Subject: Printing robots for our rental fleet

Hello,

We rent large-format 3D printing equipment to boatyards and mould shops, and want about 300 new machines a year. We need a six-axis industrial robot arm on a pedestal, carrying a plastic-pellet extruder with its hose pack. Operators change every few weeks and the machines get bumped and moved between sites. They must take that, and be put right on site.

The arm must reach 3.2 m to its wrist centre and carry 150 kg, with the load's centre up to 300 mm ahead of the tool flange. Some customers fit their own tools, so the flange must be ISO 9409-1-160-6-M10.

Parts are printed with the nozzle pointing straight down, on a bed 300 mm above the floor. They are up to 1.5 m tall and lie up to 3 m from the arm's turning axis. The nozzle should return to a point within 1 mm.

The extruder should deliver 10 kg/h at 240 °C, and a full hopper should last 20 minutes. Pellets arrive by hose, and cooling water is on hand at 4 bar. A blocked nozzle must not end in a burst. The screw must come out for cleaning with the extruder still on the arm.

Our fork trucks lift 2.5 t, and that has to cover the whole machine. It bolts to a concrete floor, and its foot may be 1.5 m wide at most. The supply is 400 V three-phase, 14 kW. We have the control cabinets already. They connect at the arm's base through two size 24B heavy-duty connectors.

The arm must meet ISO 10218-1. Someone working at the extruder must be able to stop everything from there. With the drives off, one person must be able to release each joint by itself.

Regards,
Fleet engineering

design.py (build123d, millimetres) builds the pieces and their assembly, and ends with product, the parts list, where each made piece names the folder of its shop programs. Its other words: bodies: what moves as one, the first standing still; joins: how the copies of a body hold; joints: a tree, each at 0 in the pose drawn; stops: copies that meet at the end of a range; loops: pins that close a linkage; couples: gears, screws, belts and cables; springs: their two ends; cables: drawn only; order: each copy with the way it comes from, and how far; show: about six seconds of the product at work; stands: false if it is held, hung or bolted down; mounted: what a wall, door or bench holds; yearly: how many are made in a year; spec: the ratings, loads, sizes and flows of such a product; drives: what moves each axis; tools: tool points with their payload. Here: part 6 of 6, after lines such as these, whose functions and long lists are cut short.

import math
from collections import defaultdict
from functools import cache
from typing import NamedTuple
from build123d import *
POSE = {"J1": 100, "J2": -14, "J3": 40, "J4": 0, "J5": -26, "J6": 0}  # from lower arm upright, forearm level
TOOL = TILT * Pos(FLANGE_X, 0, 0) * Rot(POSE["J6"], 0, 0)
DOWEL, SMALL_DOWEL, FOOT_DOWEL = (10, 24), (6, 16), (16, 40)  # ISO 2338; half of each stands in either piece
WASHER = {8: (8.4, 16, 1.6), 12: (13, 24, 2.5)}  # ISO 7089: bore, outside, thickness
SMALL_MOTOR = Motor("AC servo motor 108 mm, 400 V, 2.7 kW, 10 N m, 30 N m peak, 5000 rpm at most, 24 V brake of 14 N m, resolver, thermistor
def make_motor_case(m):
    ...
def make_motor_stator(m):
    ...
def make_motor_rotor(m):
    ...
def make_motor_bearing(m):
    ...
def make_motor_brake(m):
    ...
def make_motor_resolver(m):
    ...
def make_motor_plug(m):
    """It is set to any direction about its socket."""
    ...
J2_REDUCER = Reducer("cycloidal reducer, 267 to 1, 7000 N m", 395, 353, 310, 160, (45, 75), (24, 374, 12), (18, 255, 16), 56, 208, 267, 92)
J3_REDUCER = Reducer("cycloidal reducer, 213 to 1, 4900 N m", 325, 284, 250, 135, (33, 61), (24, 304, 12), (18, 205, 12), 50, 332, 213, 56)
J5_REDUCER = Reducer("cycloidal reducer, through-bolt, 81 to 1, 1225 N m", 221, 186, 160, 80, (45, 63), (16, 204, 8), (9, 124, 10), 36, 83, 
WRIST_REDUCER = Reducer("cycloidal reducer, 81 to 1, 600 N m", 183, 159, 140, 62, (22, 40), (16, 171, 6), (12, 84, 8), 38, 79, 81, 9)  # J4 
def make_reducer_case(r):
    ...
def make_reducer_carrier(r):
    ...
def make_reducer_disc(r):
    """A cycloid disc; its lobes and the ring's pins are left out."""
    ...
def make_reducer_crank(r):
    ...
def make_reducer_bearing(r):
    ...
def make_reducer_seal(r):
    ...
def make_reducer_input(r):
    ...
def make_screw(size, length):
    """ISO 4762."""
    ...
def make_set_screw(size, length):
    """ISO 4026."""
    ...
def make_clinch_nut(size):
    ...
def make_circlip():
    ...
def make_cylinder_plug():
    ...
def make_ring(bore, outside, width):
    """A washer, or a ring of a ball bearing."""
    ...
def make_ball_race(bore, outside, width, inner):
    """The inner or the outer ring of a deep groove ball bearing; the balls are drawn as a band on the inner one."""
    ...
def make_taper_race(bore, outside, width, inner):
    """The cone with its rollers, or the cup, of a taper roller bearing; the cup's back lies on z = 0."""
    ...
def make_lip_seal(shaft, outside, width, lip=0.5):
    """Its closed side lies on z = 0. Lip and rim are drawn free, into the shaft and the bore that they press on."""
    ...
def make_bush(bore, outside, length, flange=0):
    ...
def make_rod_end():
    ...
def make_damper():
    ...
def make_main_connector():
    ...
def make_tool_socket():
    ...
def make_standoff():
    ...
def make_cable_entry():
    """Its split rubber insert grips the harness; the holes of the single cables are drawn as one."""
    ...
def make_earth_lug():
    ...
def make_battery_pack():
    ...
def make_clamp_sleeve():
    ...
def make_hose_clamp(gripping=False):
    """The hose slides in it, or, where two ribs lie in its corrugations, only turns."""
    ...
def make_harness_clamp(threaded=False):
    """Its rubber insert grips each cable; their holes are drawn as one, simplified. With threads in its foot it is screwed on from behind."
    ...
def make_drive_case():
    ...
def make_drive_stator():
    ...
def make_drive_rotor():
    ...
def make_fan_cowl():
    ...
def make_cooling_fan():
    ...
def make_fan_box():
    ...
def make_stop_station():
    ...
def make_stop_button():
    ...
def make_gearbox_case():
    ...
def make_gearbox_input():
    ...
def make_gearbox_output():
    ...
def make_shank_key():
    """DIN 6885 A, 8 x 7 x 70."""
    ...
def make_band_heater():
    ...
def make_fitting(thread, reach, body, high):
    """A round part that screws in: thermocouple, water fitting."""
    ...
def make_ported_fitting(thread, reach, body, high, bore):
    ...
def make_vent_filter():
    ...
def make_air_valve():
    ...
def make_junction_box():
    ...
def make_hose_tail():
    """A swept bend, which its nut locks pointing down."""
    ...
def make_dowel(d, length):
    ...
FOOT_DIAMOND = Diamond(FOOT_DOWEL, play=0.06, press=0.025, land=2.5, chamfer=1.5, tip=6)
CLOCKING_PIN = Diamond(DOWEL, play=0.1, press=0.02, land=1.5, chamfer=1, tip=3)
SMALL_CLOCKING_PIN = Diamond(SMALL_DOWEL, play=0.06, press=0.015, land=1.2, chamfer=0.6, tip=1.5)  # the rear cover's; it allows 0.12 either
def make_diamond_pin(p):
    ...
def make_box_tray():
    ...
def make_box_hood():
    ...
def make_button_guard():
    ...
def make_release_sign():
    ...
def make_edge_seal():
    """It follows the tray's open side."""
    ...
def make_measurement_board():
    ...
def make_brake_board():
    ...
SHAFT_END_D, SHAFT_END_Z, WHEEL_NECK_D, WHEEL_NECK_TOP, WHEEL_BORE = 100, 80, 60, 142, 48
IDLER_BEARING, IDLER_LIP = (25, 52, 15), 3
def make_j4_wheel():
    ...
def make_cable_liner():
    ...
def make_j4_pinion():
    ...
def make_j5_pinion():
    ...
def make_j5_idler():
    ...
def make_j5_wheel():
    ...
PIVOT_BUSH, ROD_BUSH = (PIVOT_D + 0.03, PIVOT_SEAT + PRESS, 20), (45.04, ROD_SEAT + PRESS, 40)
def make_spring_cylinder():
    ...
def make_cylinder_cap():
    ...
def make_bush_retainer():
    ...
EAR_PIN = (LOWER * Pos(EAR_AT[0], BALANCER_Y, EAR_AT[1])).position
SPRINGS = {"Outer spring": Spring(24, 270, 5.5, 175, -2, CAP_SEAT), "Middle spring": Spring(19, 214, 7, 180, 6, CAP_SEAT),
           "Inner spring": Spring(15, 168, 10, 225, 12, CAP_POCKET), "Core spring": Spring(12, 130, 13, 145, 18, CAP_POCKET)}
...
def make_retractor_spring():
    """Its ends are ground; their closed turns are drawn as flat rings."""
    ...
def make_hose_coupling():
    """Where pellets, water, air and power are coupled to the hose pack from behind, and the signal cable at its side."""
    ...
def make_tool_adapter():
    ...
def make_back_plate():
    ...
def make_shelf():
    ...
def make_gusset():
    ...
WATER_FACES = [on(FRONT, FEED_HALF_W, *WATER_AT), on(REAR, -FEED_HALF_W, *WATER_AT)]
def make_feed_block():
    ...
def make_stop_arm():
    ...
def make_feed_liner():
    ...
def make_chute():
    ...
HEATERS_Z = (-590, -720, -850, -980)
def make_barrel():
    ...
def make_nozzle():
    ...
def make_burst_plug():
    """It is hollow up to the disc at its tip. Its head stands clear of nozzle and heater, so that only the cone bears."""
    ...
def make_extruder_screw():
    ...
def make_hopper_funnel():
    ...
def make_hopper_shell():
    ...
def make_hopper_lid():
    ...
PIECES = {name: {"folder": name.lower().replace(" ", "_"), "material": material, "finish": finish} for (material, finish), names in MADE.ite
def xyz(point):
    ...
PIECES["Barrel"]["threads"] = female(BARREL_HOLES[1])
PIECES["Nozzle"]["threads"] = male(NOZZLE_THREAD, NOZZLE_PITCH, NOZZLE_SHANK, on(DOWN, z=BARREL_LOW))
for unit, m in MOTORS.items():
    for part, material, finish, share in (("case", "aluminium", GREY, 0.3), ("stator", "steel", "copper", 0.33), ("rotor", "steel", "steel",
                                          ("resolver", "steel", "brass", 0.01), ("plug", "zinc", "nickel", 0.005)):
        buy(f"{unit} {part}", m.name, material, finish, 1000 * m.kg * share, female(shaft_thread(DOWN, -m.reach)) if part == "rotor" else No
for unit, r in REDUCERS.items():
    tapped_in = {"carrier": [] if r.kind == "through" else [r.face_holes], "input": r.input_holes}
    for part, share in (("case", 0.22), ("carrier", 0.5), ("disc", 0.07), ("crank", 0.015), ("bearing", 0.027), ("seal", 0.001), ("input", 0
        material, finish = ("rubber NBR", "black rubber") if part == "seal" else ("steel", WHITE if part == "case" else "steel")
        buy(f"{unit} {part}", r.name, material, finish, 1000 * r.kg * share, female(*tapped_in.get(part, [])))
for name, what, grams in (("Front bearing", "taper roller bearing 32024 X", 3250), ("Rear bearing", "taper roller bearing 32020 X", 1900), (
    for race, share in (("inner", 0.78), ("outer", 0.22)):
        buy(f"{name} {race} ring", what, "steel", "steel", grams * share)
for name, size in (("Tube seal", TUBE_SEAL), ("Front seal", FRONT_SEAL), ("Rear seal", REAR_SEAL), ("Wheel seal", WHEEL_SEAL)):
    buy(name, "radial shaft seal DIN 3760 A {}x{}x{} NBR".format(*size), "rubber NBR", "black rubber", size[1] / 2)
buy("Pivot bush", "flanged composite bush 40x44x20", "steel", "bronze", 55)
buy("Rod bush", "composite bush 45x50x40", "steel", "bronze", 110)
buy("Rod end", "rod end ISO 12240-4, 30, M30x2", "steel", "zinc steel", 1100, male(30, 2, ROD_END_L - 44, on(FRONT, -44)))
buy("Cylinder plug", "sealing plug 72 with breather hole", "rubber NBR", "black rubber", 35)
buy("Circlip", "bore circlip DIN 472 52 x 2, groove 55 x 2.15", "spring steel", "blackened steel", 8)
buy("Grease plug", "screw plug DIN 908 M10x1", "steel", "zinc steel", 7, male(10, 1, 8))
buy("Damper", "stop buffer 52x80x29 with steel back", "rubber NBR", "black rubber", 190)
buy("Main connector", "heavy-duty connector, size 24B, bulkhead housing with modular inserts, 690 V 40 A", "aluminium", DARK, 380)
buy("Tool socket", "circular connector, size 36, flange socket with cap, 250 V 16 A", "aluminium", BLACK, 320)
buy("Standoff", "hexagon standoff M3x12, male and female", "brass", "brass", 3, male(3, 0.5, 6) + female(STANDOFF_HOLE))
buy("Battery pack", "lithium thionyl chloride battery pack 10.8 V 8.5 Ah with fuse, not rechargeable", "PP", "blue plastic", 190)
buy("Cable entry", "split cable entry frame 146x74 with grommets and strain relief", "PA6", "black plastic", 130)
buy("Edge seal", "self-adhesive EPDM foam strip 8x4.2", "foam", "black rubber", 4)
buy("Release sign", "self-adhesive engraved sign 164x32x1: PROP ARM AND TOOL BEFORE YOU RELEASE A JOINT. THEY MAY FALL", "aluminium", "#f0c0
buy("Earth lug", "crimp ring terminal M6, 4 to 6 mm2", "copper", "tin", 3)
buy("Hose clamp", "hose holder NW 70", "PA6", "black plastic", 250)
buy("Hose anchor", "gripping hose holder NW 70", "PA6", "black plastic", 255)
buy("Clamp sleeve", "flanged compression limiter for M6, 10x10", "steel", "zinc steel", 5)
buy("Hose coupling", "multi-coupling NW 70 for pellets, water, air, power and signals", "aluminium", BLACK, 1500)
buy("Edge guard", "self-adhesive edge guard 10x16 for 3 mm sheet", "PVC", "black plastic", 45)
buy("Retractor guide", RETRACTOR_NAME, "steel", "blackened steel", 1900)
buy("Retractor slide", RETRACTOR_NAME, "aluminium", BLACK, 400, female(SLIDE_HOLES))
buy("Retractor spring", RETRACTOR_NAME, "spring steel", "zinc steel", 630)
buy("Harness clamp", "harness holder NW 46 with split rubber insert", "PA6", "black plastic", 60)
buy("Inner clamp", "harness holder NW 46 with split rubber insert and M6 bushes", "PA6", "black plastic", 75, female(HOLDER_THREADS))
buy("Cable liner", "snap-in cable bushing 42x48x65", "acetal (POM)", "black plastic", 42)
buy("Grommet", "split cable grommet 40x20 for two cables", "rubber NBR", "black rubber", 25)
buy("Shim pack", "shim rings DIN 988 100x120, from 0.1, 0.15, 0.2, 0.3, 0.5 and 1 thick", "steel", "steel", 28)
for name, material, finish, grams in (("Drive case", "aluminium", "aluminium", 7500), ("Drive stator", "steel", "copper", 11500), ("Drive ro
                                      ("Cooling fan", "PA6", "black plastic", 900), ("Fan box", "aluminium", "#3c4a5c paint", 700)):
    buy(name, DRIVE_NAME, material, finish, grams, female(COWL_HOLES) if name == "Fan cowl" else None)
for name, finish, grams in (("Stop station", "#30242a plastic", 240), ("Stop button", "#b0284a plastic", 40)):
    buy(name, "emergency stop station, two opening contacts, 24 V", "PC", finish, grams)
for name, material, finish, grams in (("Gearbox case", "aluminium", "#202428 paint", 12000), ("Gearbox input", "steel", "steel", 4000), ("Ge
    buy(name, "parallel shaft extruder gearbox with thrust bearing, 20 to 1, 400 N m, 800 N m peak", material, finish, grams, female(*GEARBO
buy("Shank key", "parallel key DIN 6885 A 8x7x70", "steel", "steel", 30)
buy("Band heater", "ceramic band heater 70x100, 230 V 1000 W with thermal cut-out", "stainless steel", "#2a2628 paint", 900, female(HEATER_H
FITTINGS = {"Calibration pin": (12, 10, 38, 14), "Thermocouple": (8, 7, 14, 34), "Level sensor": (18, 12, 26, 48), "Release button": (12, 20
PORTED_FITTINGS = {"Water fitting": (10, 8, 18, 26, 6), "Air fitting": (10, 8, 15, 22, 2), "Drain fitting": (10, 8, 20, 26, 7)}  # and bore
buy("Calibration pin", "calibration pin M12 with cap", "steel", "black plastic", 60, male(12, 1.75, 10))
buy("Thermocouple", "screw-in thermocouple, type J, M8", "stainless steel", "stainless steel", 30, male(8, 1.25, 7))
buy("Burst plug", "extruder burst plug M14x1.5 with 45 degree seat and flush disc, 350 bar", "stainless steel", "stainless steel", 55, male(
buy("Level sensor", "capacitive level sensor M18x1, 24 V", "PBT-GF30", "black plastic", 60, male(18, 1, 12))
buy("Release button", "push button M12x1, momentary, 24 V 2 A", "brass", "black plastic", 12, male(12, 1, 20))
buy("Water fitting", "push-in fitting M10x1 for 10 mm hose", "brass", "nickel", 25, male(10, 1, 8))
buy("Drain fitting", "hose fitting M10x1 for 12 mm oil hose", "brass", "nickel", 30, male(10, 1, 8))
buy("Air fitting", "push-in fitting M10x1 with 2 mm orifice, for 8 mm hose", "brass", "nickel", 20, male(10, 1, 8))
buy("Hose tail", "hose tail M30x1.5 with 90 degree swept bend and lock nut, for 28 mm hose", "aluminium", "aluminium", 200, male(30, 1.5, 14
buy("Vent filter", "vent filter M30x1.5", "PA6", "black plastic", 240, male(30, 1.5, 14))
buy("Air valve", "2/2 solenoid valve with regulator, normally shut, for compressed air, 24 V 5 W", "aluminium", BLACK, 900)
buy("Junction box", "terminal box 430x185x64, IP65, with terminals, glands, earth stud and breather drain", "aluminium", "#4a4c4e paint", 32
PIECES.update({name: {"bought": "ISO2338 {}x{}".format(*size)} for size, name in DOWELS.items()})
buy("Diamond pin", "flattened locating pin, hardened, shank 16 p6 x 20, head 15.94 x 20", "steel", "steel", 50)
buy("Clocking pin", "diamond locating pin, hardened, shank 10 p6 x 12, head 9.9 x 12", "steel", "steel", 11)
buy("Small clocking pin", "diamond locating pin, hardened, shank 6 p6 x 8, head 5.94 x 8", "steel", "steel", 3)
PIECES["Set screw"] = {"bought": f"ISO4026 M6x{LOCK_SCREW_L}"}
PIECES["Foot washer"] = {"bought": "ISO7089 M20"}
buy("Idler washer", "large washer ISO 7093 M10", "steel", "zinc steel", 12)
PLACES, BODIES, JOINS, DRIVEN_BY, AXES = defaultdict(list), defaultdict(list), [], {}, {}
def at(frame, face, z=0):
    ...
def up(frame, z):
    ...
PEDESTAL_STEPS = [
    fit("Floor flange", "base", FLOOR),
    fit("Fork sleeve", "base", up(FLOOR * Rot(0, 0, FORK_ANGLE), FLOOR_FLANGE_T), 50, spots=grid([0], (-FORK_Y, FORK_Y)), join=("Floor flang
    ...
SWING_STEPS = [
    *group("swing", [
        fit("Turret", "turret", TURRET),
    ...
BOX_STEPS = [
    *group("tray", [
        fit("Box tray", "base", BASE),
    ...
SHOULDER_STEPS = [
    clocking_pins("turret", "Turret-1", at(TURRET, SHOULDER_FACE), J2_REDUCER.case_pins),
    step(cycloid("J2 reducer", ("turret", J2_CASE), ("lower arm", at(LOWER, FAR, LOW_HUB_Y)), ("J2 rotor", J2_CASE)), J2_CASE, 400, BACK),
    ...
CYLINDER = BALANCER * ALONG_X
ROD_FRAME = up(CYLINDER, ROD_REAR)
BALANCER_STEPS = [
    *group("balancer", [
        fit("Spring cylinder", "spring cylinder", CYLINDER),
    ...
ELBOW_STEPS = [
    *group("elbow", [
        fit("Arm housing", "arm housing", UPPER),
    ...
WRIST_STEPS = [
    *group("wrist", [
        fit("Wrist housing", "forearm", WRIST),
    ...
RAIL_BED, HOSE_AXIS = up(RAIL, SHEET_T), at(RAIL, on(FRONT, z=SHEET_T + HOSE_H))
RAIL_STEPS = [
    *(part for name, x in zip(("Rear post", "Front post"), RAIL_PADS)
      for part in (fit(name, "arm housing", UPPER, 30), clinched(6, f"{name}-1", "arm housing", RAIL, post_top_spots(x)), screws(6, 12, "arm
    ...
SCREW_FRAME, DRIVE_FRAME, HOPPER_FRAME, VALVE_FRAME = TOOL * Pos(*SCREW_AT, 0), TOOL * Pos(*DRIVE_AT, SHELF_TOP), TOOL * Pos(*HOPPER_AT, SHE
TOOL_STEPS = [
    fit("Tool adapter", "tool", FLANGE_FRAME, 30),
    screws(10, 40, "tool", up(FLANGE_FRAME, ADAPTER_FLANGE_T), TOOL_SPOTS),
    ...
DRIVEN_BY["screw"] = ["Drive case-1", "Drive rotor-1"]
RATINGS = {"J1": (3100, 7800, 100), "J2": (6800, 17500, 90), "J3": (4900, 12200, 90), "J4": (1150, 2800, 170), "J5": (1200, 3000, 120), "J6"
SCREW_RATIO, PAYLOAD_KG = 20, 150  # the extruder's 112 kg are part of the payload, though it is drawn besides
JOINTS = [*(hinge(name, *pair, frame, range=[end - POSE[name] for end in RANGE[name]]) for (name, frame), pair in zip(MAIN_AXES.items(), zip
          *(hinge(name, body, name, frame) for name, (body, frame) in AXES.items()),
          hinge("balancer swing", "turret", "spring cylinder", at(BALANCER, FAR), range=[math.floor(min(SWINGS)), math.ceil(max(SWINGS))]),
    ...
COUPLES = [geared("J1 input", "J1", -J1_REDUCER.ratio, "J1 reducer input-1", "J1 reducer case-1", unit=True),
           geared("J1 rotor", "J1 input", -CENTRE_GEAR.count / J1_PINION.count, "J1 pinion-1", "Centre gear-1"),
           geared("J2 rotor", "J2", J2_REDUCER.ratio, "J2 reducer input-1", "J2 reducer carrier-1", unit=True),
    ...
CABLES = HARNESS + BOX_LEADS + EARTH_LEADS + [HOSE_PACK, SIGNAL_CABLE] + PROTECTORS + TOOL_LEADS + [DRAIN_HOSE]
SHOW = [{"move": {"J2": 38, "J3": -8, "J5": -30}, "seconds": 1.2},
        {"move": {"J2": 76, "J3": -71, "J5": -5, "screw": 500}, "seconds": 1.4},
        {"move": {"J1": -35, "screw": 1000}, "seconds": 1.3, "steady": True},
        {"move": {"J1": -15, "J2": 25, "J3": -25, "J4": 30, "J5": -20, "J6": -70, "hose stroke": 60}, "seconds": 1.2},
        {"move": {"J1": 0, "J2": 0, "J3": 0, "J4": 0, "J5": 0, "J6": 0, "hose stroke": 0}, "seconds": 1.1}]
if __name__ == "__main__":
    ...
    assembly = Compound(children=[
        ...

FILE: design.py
        *[where * make_harness_clamp() for where in PLACES["Harness clamp"]],  # Harness clamp
        *[where * make_harness_clamp(True) for where in PLACES["Inner clamp"]],  # Inner clamp
        *[where * make_box_tray() for where in PLACES["Box tray"]],  # Box tray
        *[where * make_clinch_nut(4) for where in PLACES["Clinch nut M4"]],  # Clinch nut M4
        *[where * make_clinch_nut(5) for where in PLACES["Clinch nut M5"]],  # Clinch nut M5
        *[where * make_edge_seal() for where in PLACES["Edge seal"]],  # Edge seal
        *[where * make_cable_entry() for where in PLACES["Cable entry"]],  # Cable entry
        *[where * make_earth_lug() for where in PLACES["Earth lug"]],  # Earth lug
        *[where * make_standoff() for where in PLACES["Standoff"]],  # Standoff
        *[where * make_measurement_board() for where in PLACES["Measurement board"]],  # Measurement board
        *[where * make_brake_board() for where in PLACES["Brake board"]],  # Brake board
        *[where * make_battery_pack() for where in PLACES["Battery pack"]],  # Battery pack
        *[where * make_main_connector() for where in PLACES["Main connector"]],  # Main connector
        *[where * make_fitting(*FITTINGS["Release button"]) for where in PLACES["Release button"]],  # Release button
        *[where * make_button_guard() for where in PLACES["Button guard"]],  # Button guard
        *[where * make_release_sign() for where in PLACES["Release sign"]],  # Release sign
        *[where * make_box_hood() for where in PLACES["Box hood"]],  # Box hood
        *[where * make_clinch_nut(6) for where in PLACES["Clinch nut M6"]],  # Clinch nut M6
        *[where * make_tool_socket() for where in PLACES["Tool socket"]],  # Tool socket
        *[where * make_reducer_case(J2_REDUCER) for where in PLACES["J2 reducer case"]],  # J2 reducer case
        *[where * make_reducer_bearing(J2_REDUCER) for where in PLACES["J2 reducer bearing"]],  # J2 reducer bearing
        *[where * make_reducer_seal(J2_REDUCER) for where in PLACES["J2 reducer seal"]],  # J2 reducer seal
        *[where * make_reducer_carrier(J2_REDUCER) for where in PLACES["J2 reducer carrier"]],  # J2 reducer carrier
        *[where * make_reducer_disc(J2_REDUCER) for where in PLACES["J2 reducer disc"]],  # J2 reducer disc
        *[where * make_reducer_crank(J2_REDUCER) for where in PLACES["J2 reducer crank"]],  # J2 reducer crank
        *[where * make_reducer_input(J2_REDUCER) for where in PLACES["J2 reducer input"]],  # J2 reducer input
        *[where * make_lower_arm() for where in PLACES["Lower arm"]],  # Lower arm
        *[where * make_damper() for where in PLACES["Damper"]],  # Damper
        *[where * make_spring_cylinder() for where in PLACES["Spring cylinder"]],  # Spring cylinder
        *[where * make_bush(*PIVOT_BUSH, 54) for where in PLACES["Pivot bush"]],  # Pivot bush
        *[where * make_balancer_rod() for where in PLACES["Balancer rod"]],  # Balancer rod
        *[where * make_spring_plate() for where in PLACES["Spring plate"]],  # Spring plate
        *[where * make_outer_spring() for where in PLACES["Outer spring"]],  # Outer spring
        *[where * make_middle_spring() for where in PLACES["Middle spring"]],  # Middle spring
        *[where * make_inner_spring() for where in PLACES["Inner spring"]],  # Inner spring
        *[where * make_core_spring() for where in PLACES["Core spring"]],  # Core spring
        *[where * make_cylinder_cap() for where in PLACES["Cylinder cap"]],  # Cylinder cap
        *[where * make_bush(*ROD_BUSH) for where in PLACES["Rod bush"]],  # Rod bush
        *[where * make_bush_retainer() for where in PLACES["Bush retainer"]],  # Bush retainer
        *[where * make_rod_end() for where in PLACES["Rod end"]],  # Rod end
        *[where * make_pivot_pin() for where in PLACES["Pivot pin"]],  # Pivot pin
        *[where * make_ear_pin() for where in PLACES["Ear pin"]],  # Ear pin
        *[where * make_cylinder_plug() for where in PLACES["Cylinder plug"]],  # Cylinder plug
        *[where * make_arm_housing() for where in PLACES["Arm housing"]],  # Arm housing
        *[where * make_taper_race(*FRONT_BEARING, True) for where in PLACES["Front bearing inner ring"]],  # Front bearing inner ring
        *[where * make_taper_race(*FRONT_BEARING, False) for where in PLACES["Front bearing outer ring"]],  # Front bearing outer ring
        *[where * make_lip_seal(*FRONT_SEAL) for where in PLACES["Front seal"]],  # Front seal
        *[where * make_lip_seal(*REAR_SEAL) for where in PLACES["Rear seal"]],  # Rear seal
        *[where * make_arm_shaft() for where in PLACES["Arm shaft"]],  # Arm shaft
        *[where * make_taper_race(*REAR_BEARING, True) for where in PLACES["Rear bearing inner ring"]],  # Rear bearing inner ring
        *[where * make_taper_race(*REAR_BEARING, False) for where in PLACES["Rear bearing outer ring"]],  # Rear bearing outer ring
        *[where * make_bearing_spacer() for where in PLACES["Bearing spacer"]],  # Bearing spacer
        *[where * make_ring(SHAFT_END_D + 0.2, 120, SHIM_GAP + BEARING_PRELOAD) for where in PLACES["Shim pack"]],  # Shim pack
        *[where * make_eccentric_ring() for where in PLACES["Eccentric ring"]],  # Eccentric ring
        *[where * make_motor_flange() for where in PLACES["Motor flange"]],  # Motor flange
        *[where * make_motor_case(SMALL_MOTOR) for where in PLACES["Small motor case"]],  # Small motor case
        *[where * make_motor_stator(SMALL_MOTOR) for where in PLACES["Small motor stator"]],  # Small motor stator
        *[where * make_motor_brake(SMALL_MOTOR) for where in PLACES["Small motor brake"]],  # Small motor brake
        *[where * make_motor_resolver(SMALL_MOTOR) for where in PLACES["Small motor resolver"]],  # Small motor resolver
        *[where * make_motor_bearing(SMALL_MOTOR) for where in PLACES["Small motor bearing"]],  # Small motor bearing
        *[where * make_motor_rotor(SMALL_MOTOR) for where in PLACES["Small motor rotor"]],  # Small motor rotor
        *[where * make_motor_plug(SMALL_MOTOR) for where in PLACES["Small motor plug"]],  # Small motor plug
        *[where * make_reducer_case(WRIST_REDUCER) for where in PLACES["Wrist reducer case"]],  # Wrist reducer case
        *[where * make_reducer_bearing(WRIST_REDUCER) for where in PLACES["Wrist reducer bearing"]],  # Wrist reducer bearing
        *[where * make_reducer_seal(WRIST_REDUCER) for where in PLACES["Wrist reducer seal"]],  # Wrist reducer seal
        *[where * make_reducer_carrier(WRIST_REDUCER) for where in PLACES["Wrist reducer carrier"]],  # Wrist reducer carrier
        *[where * make_reducer_disc(WRIST_REDUCER) for where in PLACES["Wrist reducer disc"]],  # Wrist reducer disc
        *[where * make_reducer_crank(WRIST_REDUCER) for where in PLACES["Wrist reducer crank"]],  # Wrist reducer crank
        *[where * make_reducer_input(WRIST_REDUCER) for where in PLACES["Wrist reducer input"]],  # Wrist reducer input
        *[where * make_j4_pinion() for where in PLACES["J4 pinion"]],  # J4 pinion
        *[where * make_j4_wheel() for where in PLACES["J4 wheel"]],  # J4 wheel
        *[where * make_cable_liner() for where in PLACES["Cable liner"]],  # Cable liner
        *[where * make_rear_cover() for where in PLACES["Rear cover"]],  # Rear cover
        *[where * make_lip_seal(*WHEEL_SEAL) for where in PLACES["Wheel seal"]],  # Wheel seal
        *[where * make_reducer_case(J3_REDUCER) for where in PLACES["J3 reducer case"]],  # J3 reducer case
        *[where * make_reducer_bearing(J3_REDUCER) for where in PLACES["J3 reducer bearing"]],  # J3 reducer bearing
        *[where * make_reducer_seal(J3_REDUCER) for where in PLACES["J3 reducer seal"]],  # J3 reducer seal
        *[where * make_reducer_carrier(J3_REDUCER) for where in PLACES["J3 reducer carrier"]],  # J3 reducer carrier
        *[where * make_reducer_disc(J3_REDUCER) for where in PLACES["J3 reducer disc"]],  # J3 reducer disc
        *[where * make_reducer_crank(J3_REDUCER) for where in PLACES["J3 reducer crank"]],  # J3 reducer crank
        *[where * make_reducer_input(J3_REDUCER) for where in PLACES["J3 reducer input"]],  # J3 reducer input
        *[where * make_stop_block() for where in PLACES["Stop block"]],  # Stop block
        *[where * make_arm_tube() for where in PLACES["Arm tube"]],  # Arm tube
        *[where * make_tube_hatch() for where in PLACES["Tube hatch"]],  # Tube hatch
        *[where * make_arm_extension() for where in PLACES["Arm extension"]],  # Arm extension
        *[where * make_wrist_housing() for where in PLACES["Wrist housing"]],  # Wrist housing
        *[where * make_tilt_housing() for where in PLACES["Tilt housing"]],  # Tilt housing
        *[where * make_tool_flange() for where in PLACES["Tool flange"]],  # Tool flange
        *[where * make_dowel(*DOWEL) for where in PLACES["Dowel"]],  # Dowel
        *[where * make_dowel(*SMALL_DOWEL) for where in PLACES["Small dowel"]],  # Small dowel
        *[where * make_dowel(*FOOT_DOWEL) for where in PLACES["Foot dowel"]],  # Foot dowel
        *[where * make_diamond_pin(FOOT_DIAMOND) for where in PLACES["Diamond pin"]],  # Diamond pin
        *[where * make_diamond_pin(CLOCKING_PIN) for where in PLACES["Clocking pin"]],  # Clocking pin
        *[where * make_diamond_pin(SMALL_CLOCKING_PIN) for where in PLACES["Small clocking pin"]],  # Small clocking pin
        *[where * make_tilt_cover() for where in PLACES["Tilt cover"]],  # Tilt cover
        *[where * make_reducer_case(J5_REDUCER) for where in PLACES["J5 reducer case"]],  # J5 reducer case
        *[where * make_reducer_bearing(J5_REDUCER) for where in PLACES["J5 reducer bearing"]],  # J5 reducer bearing
        *[where * make_reducer_seal(J5_REDUCER) for where in PLACES["J5 reducer seal"]],  # J5 reducer seal
        *[where * make_reducer_carrier(J5_REDUCER) for where in PLACES["J5 reducer carrier"]],  # J5 reducer carrier
        *[where * make_reducer_disc(J5_REDUCER) for where in PLACES["J5 reducer disc"]],  # J5 reducer disc
        *[where * make_reducer_crank(J5_REDUCER) for where in PLACES["J5 reducer crank"]],  # J5 reducer crank
        *[where * make_reducer_input(J5_REDUCER) for where in PLACES["J5 reducer input"]],  # J5 reducer input
        *[where * make_ball_race(*SUPPORT_BEARING, True) for where in PLACES["Support bearing inner ring"]],  # Support bearing inner ring
        *[where * make_ball_race(*SUPPORT_BEARING, False) for where in PLACES["Support bearing outer ring"]],  # Support bearing outer ring
        *[where * make_trunnion() for where in PLACES["Trunnion"]],  # Trunnion
        *[where * make_ring(*GROMMET) for where in PLACES["Grommet"]],  # Grommet
        *[where * make_j5_motor_flange() for where in PLACES["J5 motor flange"]],  # J5 motor flange
        *[where * make_j5_pinion() for where in PLACES["J5 pinion"]],  # J5 pinion
        *[where * make_j5_wheel() for where in PLACES["J5 wheel"]],  # J5 wheel
        *[where * make_idler_pin() for where in PLACES["Idler pin"]],  # Idler pin
        *[where * make_j5_idler() for where in PLACES["J5 idler"]],  # J5 idler
        *[where * make_ball_race(*IDLER_BEARING, True) for where in PLACES["Idler bearing inner ring"]],  # Idler bearing inner ring
        *[where * make_ball_race(*IDLER_BEARING, False) for where in PLACES["Idler bearing outer ring"]],  # Idler bearing outer ring
        *[where * make_circlip() for where in PLACES["Circlip"]],  # Circlip
        *[where * make_ring(10.5, 30, 2.5) for where in PLACES["Idler washer"]],  # Idler washer
        *[where * make_gear_cover() for where in PLACES["Gear cover"]],  # Gear cover
        *[where * make_cable_cover() for where in PLACES["Cable cover"]],  # Cable cover
        *[where * make_rear_post() for where in PLACES["Rear post"]],  # Rear post
        *[where * make_front_post() for where in PLACES["Front post"]],  # Front post
        *[where * make_hose_rail() for where in PLACES["Hose rail"]],  # Hose rail
        *[where * make_edge_guard() for where in PLACES["Edge guard"]],  # Edge guard
        *[where * make_retractor_guide() for where in PLACES["Retractor guide"]],  # Retractor guide
        *[where * make_retractor_slide() for where in PLACES["Retractor slide"]],  # Retractor slide
        *[where * make_retractor_spring() for where in PLACES["Retractor spring"]],  # Retractor spring
        *[where * make_hose_coupling() for where in PLACES["Hose coupling"]],  # Hose coupling
        *[where * make_hose_clamp() for where in PLACES["Hose clamp"]],  # Hose clamp
        *[where * make_hose_clamp(True) for where in PLACES["Hose anchor"]],  # Hose anchor
        *[where * make_clamp_sleeve() for where in PLACES["Clamp sleeve"]],  # Clamp sleeve
        *[where * make_tool_adapter() for where in PLACES["Tool adapter"]],  # Tool adapter
        *[where * make_back_plate() for where in PLACES["Back plate"]],  # Back plate
        *[where * make_shelf() for where in PLACES["Shelf"]],  # Shelf
        *[where * make_gusset() for where in PLACES["Gusset"]],  # Gusset
        *[where * make_gearbox_case() for where in PLACES["Gearbox case"]],  # Gearbox case
        *[where * make_gearbox_input() for where in PLACES["Gearbox input"]],  # Gearbox input
        *[where * make_gearbox_output() for where in PLACES["Gearbox output"]],  # Gearbox output
        *[where * make_junction_box() for where in PLACES["Junction box"]],  # Junction box
        *[where * make_extruder_screw() for where in PLACES["Extruder screw"]],  # Extruder screw
        *[where * make_shank_key() for where in PLACES["Shank key"]],  # Shank key
        *[where * make_drive_case() for where in PLACES["Drive case"]],  # Drive case
        *[where * make_drive_stator() for where in PLACES["Drive stator"]],  # Drive stator
        *[where * make_fan_cowl() for where in PLACES["Fan cowl"]],  # Fan cowl
        *[where * make_cooling_fan() for where in PLACES["Cooling fan"]],  # Cooling fan
        *[where * make_fan_box() for where in PLACES["Fan box"]],  # Fan box
        *[where * make_drive_rotor() for where in PLACES["Drive rotor"]],  # Drive rotor
        *[where * make_stop_station() for where in PLACES["Stop station"]],  # Stop station
        *[where * make_stop_button() for where in PLACES["Stop button"]],  # Stop button
        *[where * make_stop_arm() for where in PLACES["Stop arm"]],  # Stop arm
        *[where * make_air_valve() for where in PLACES["Air valve"]],  # Air valve
        *[where * make_hopper_funnel() for where in PLACES["Hopper funnel"]],  # Hopper funnel
        *[where * make_hopper_shell() for where in PLACES["Hopper shell"]],  # Hopper shell
        *[where * make_hopper_lid() for where in PLACES["Hopper lid"]],  # Hopper lid
        *[where * make_fitting(*FITTINGS["Level sensor"]) for where in PLACES["Level sensor"]],  # Level sensor
        *[where * make_hose_tail() for where in PLACES["Hose tail"]],  # Hose tail
        *[where * make_ported_fitting(*PORTED_FITTINGS["Air fitting"]) for where in PLACES["Air fitting"]],  # Air fitting
        *[where * make_vent_filter() for where in PLACES["Vent filter"]],  # Vent filter
        *[where * make_feed_block() for where in PLACES["Feed block"]],  # Feed block
        *[where * make_feed_liner() for where in PLACES["Feed liner"]],  # Feed liner
        *[where * make_chute() for where in PLACES["Chute"]],  # Chute
        *[where * make_ported_fitting(*PORTED_FITTINGS["Water fitting"]) for where in PLACES["Water fitting"]],  # Water fitting
        *[where * make_barrel() for where in PLACES["Barrel"]],  # Barrel
        *[where * make_nozzle() for where in PLACES["Nozzle"]],  # Nozzle
        *[where * make_band_heater() for where in PLACES["Band heater"]],  # Band heater
        *[where * make_fitting(*FITTINGS["Thermocouple"]) for where in PLACES["Thermocouple"]],  # Thermocouple
        *[where * make_burst_plug() for where in PLACES["Burst plug"]],  # Burst plug
        *[where * make_ring(*WASHER[8]) for where in PLACES["Washer M8"]],  # Washer M8
        *[where * make_ring(*WASHER[12]) for where in PLACES["Washer M12"]],  # Washer M12
        *[where * make_set_screw(6, LOCK_SCREW_L) for where in PLACES["Set screw"]],  # Set screw
        *[where * make_screw(3, 6) for where in PLACES["Screw M3x6"]],  # Screw M3x6
        *[where * make_screw(4, 8) for where in PLACES["Screw M4x8"]],  # Screw M4x8
        *[where * make_screw(4, 10) for where in PLACES["Screw M4x10"]],  # Screw M4x10
        *[where * make_screw(4, 20) for where in PLACES["Screw M4x20"]],  # Screw M4x20
        *[where * make_screw(5, 10) for where in PLACES["Screw M5x10"]],  # Screw M5x10
        *[where * make_screw(5, 12) for where in PLACES["Screw M5x12"]],  # Screw M5x12
        *[where * make_screw(5, 16) for where in PLACES["Screw M5x16"]],  # Screw M5x16
        *[where * make_screw(5, 20) for where in PLACES["Screw M5x20"]],  # Screw M5x20
        *[where * make_screw(6, 10) for where in PLACES["Screw M6x10"]],  # Screw M6x10
        *[where * make_screw(6, 12) for where in PLACES["Screw M6x12"]],  # Screw M6x12
        *[where * make_screw(6, 16) for where in PLACES["Screw M6x16"]],  # Screw M6x16
        *[where * make_screw(6, 20) for where in PLACES["Screw M6x20"]],  # Screw M6x20
        *[where * make_screw(6, 25) for where in PLACES["Screw M6x25"]],  # Screw M6x25
        *[where * make_screw(6, 35) for where in PLACES["Screw M6x35"]],  # Screw M6x35
        *[where * make_screw(6, 40) for where in PLACES["Screw M6x40"]],  # Screw M6x40
        *[where * make_screw(6, 60) for where in PLACES["Screw M6x60"]],  # Screw M6x60
        *[where * make_screw(6, 65) for where in PLACES["Screw M6x65"]],  # Screw M6x65
        *[where * make_screw(8, 16) for where in PLACES["Screw M8x16"]],  # Screw M8x16
        *[where * make_screw(8, 20) for where in PLACES["Screw M8x20"]],  # Screw M8x20
        *[where * make_screw(8, 25) for where in PLACES["Screw M8x25"]],  # Screw M8x25
        *[where * make_screw(8, 30) for where in PLACES["Screw M8x30"]],  # Screw M8x30
        *[where * make_screw(8, 35) for where in PLACES["Screw M8x35"]],  # Screw M8x35
        *[where * make_screw(8, 40) for where in PLACES["Screw M8x40"]],  # Screw M8x40
        *[where * make_screw(8, 45) for where in PLACES["Screw M8x45"]],  # Screw M8x45
        *[where * make_screw(8, 50) for where in PLACES["Screw M8x50"]],  # Screw M8x50
        *[where * make_screw(8, 55) for where in PLACES["Screw M8x55"]],  # Screw M8x55
        *[where * make_screw(10, 30) for where in PLACES["Screw M10x30"]],  # Screw M10x30
        *[where * make_screw(10, 35) for where in PLACES["Screw M10x35"]],  # Screw M10x35
        *[where * make_screw(10, 40) for where in PLACES["Screw M10x40"]],  # Screw M10x40
        *[where * make_screw(10, 45) for where in PLACES["Screw M10x45"]],  # Screw M10x45
        *[where * make_screw(10, 50) for where in PLACES["Screw M10x50"]],  # Screw M10x50
        *[where * make_screw(10, 80) for where in PLACES["Screw M10x80"]],  # Screw M10x80
        *[where * make_screw(10, 90) for where in PLACES["Screw M10x90"]],  # Screw M10x90
        *[where * make_screw(10, 140) for where in PLACES["Screw M10x140"]],  # Screw M10x140
        *[where * make_screw(10, 160) for where in PLACES["Screw M10x160"]],  # Screw M10x160
        *[where * make_screw(12, 35) for where in PLACES["Screw M12x35"]],  # Screw M12x35
        *[where * make_screw(12, 40) for where in PLACES["Screw M12x40"]],  # Screw M12x40
        *[where * make_screw(12, 50) for where in PLACES["Screw M12x50"]],  # Screw M12x50

        *[where * make_screw(16, 40) for where in PLACES["Screw M16x40"]],  # Screw M16x40
        *[where * make_screw(16, 45) for where in PLACES["Screw M16x45"]],  # Screw M16x45
        *[where * make_screw(16, 50) for where in PLACES["Screw M16x50"]],  # Screw M16x50
        *[where * make_screw(20, 50) for where in PLACES["Screw M20x50"]],  # Screw M20x50
        *[where * make_screw(20, 110) for where in PLACES["Screw M20x110"]],  # Screw M20x110
    ])

product = {
    "name": "Six-axis industrial robot with pellet extruder, on a pedestal",
    "yearly": 300,
    "pieces": PIECES,
    "bodies": dict(BODIES),
    "joins": JOINS,
    "joints": JOINTS,
    "couples": COUPLES,
    "loops": [{"between": ["balancer rod", "lower arm"], "at": xyz(EAR_PIN), "axis": [0, 1, 0]}],
    "springs": [{"copy": f"{name}-1", "from": ["spring cylinder", xyz(up(CYLINDER, spring.end).position)], "to": ["balancer rod", xyz(up(ROD_FRAME, spring.step).position)]} for name, spring in SPRINGS.items()]
               + [{"copy": "Retractor spring-1", "from": ["arm housing", xyz(up(HOSE_AXIS, SPRING_SEAT_X).position)], "to": ["hose slide", xyz(up(HOSE_AXIS, COUPLING_FRONT).position)]}],
    "stops": [{"joint": "hose stroke", "at": end, "between": ["Retractor slide-1", "Retractor guide-1"]} for end in (0, HOSE_STROKE)],
    "drives": [{"joint": joint, "by": DRIVEN_BY[joint], "rated": rated, "peak": peak, "speed": speed, "brake": joint in POSE} for joint, (rated, peak, speed) in RATINGS.items()],
    "tools": [{"on": "Tool flange-1", "at": xyz(TOOL.position), "payload_kg": PAYLOAD_KG}],
    # The cabinet, a product of its own, holds the fuses of every rail, the amplifiers, contactors and stop circuit. Its cables end at the two main connectors.
    # 400 V three-phase from six amplifiers: main connector 1 (40 A a pin), to J1, J2, J3 by 4G4 cables (20 A, 60 A for a second), to J4, J5, J6 by 4G1.5 cables (8 A, 24 A for a second).
    # Earth: main connector 1 to the lugs on base and hood, and by each motor cable to its motor and the link that carries it.
    # 24 V, 5 A for the brakes, through two monitored contactors in series: main connector 1, the brake board (a diode and a 38 V clamp for each), then a pair in each motor cable (1 A large, 0.6 A small).
    # The coils return to earthed 0 V, so a chafed lead blows the fuse and the brakes close. A second 24 V, 1 A feeds the six guarded release buttons, each of which reaches its own coil only.
    # 24 V, 0.3 A and the serial link: main connector 2 to the measurement board, which excites the six resolvers, samples them all at once through differential inputs, and measures each motor's thermistor through a multiplexer, by one cable a motor.
    # 10.8 V from the fused battery pack, through a resistor and two diodes, feeds only the turn counter: 0.35 mA, nearly three years switched off.
    # The cell's overhead line feeds the extruder through the hose coupling and the hose pack, to its junction box: 400 V, 6.5 A from an inverter for the screw's motor; 230 V, 4.4 A from a solid-state relay
    # for each of four heaters, each with a thermocouple, and at most two of them on while the screw turns; 230 V, 0.3 A for the fan; 24 V, 0.5 A for the air valve and the level sensor; earth for all metal.
    # The two stop buttons' contacts, in series in the junction box, and the sensors run from there by the signal cable, through the hose pack and down the arm, to main connector 2; the stop opens the contactors of all seven drives
    # and of the brakes. The tool socket carries spare cores of main connector 2.
    # The motors' keyed plugs are drawn; those on the boards and on the extruder are left out
    "cables": CABLES,
    "order": PEDESTAL_STEPS + SWING_STEPS + BOX_STEPS + SHOULDER_STEPS + BALANCER_STEPS + ELBOW_STEPS + WRIST_STEPS + RAIL_STEPS + TOOL_STEPS,
    "show": SHOW,
    "stands": False,
    "mounted": ["Floor flange-1"],
    # Mass: 1280 kg for the bare arm; pedestal, hose pack and extruder are estimates. Power while the screw turns: 7 kW for the arm, 3.5 for the screw, 2 for the heaters.
    "spec": {"grams": 1960000, "volts": 400, "watts": 12500, "mates": [["Tool flange-1", "PCD 160"]], "hot": {f"Band heater-{k + 1}": 240 for k in range(len(HEATERS_Z))},
             "flows": [{"of": "water", "bar": 4, "bore": 6, **{mouth: xyz(at(SCREW_FRAME, face, 22).position) for mouth, face in zip(("in", "out"), WATER_FACES)}}]},
}
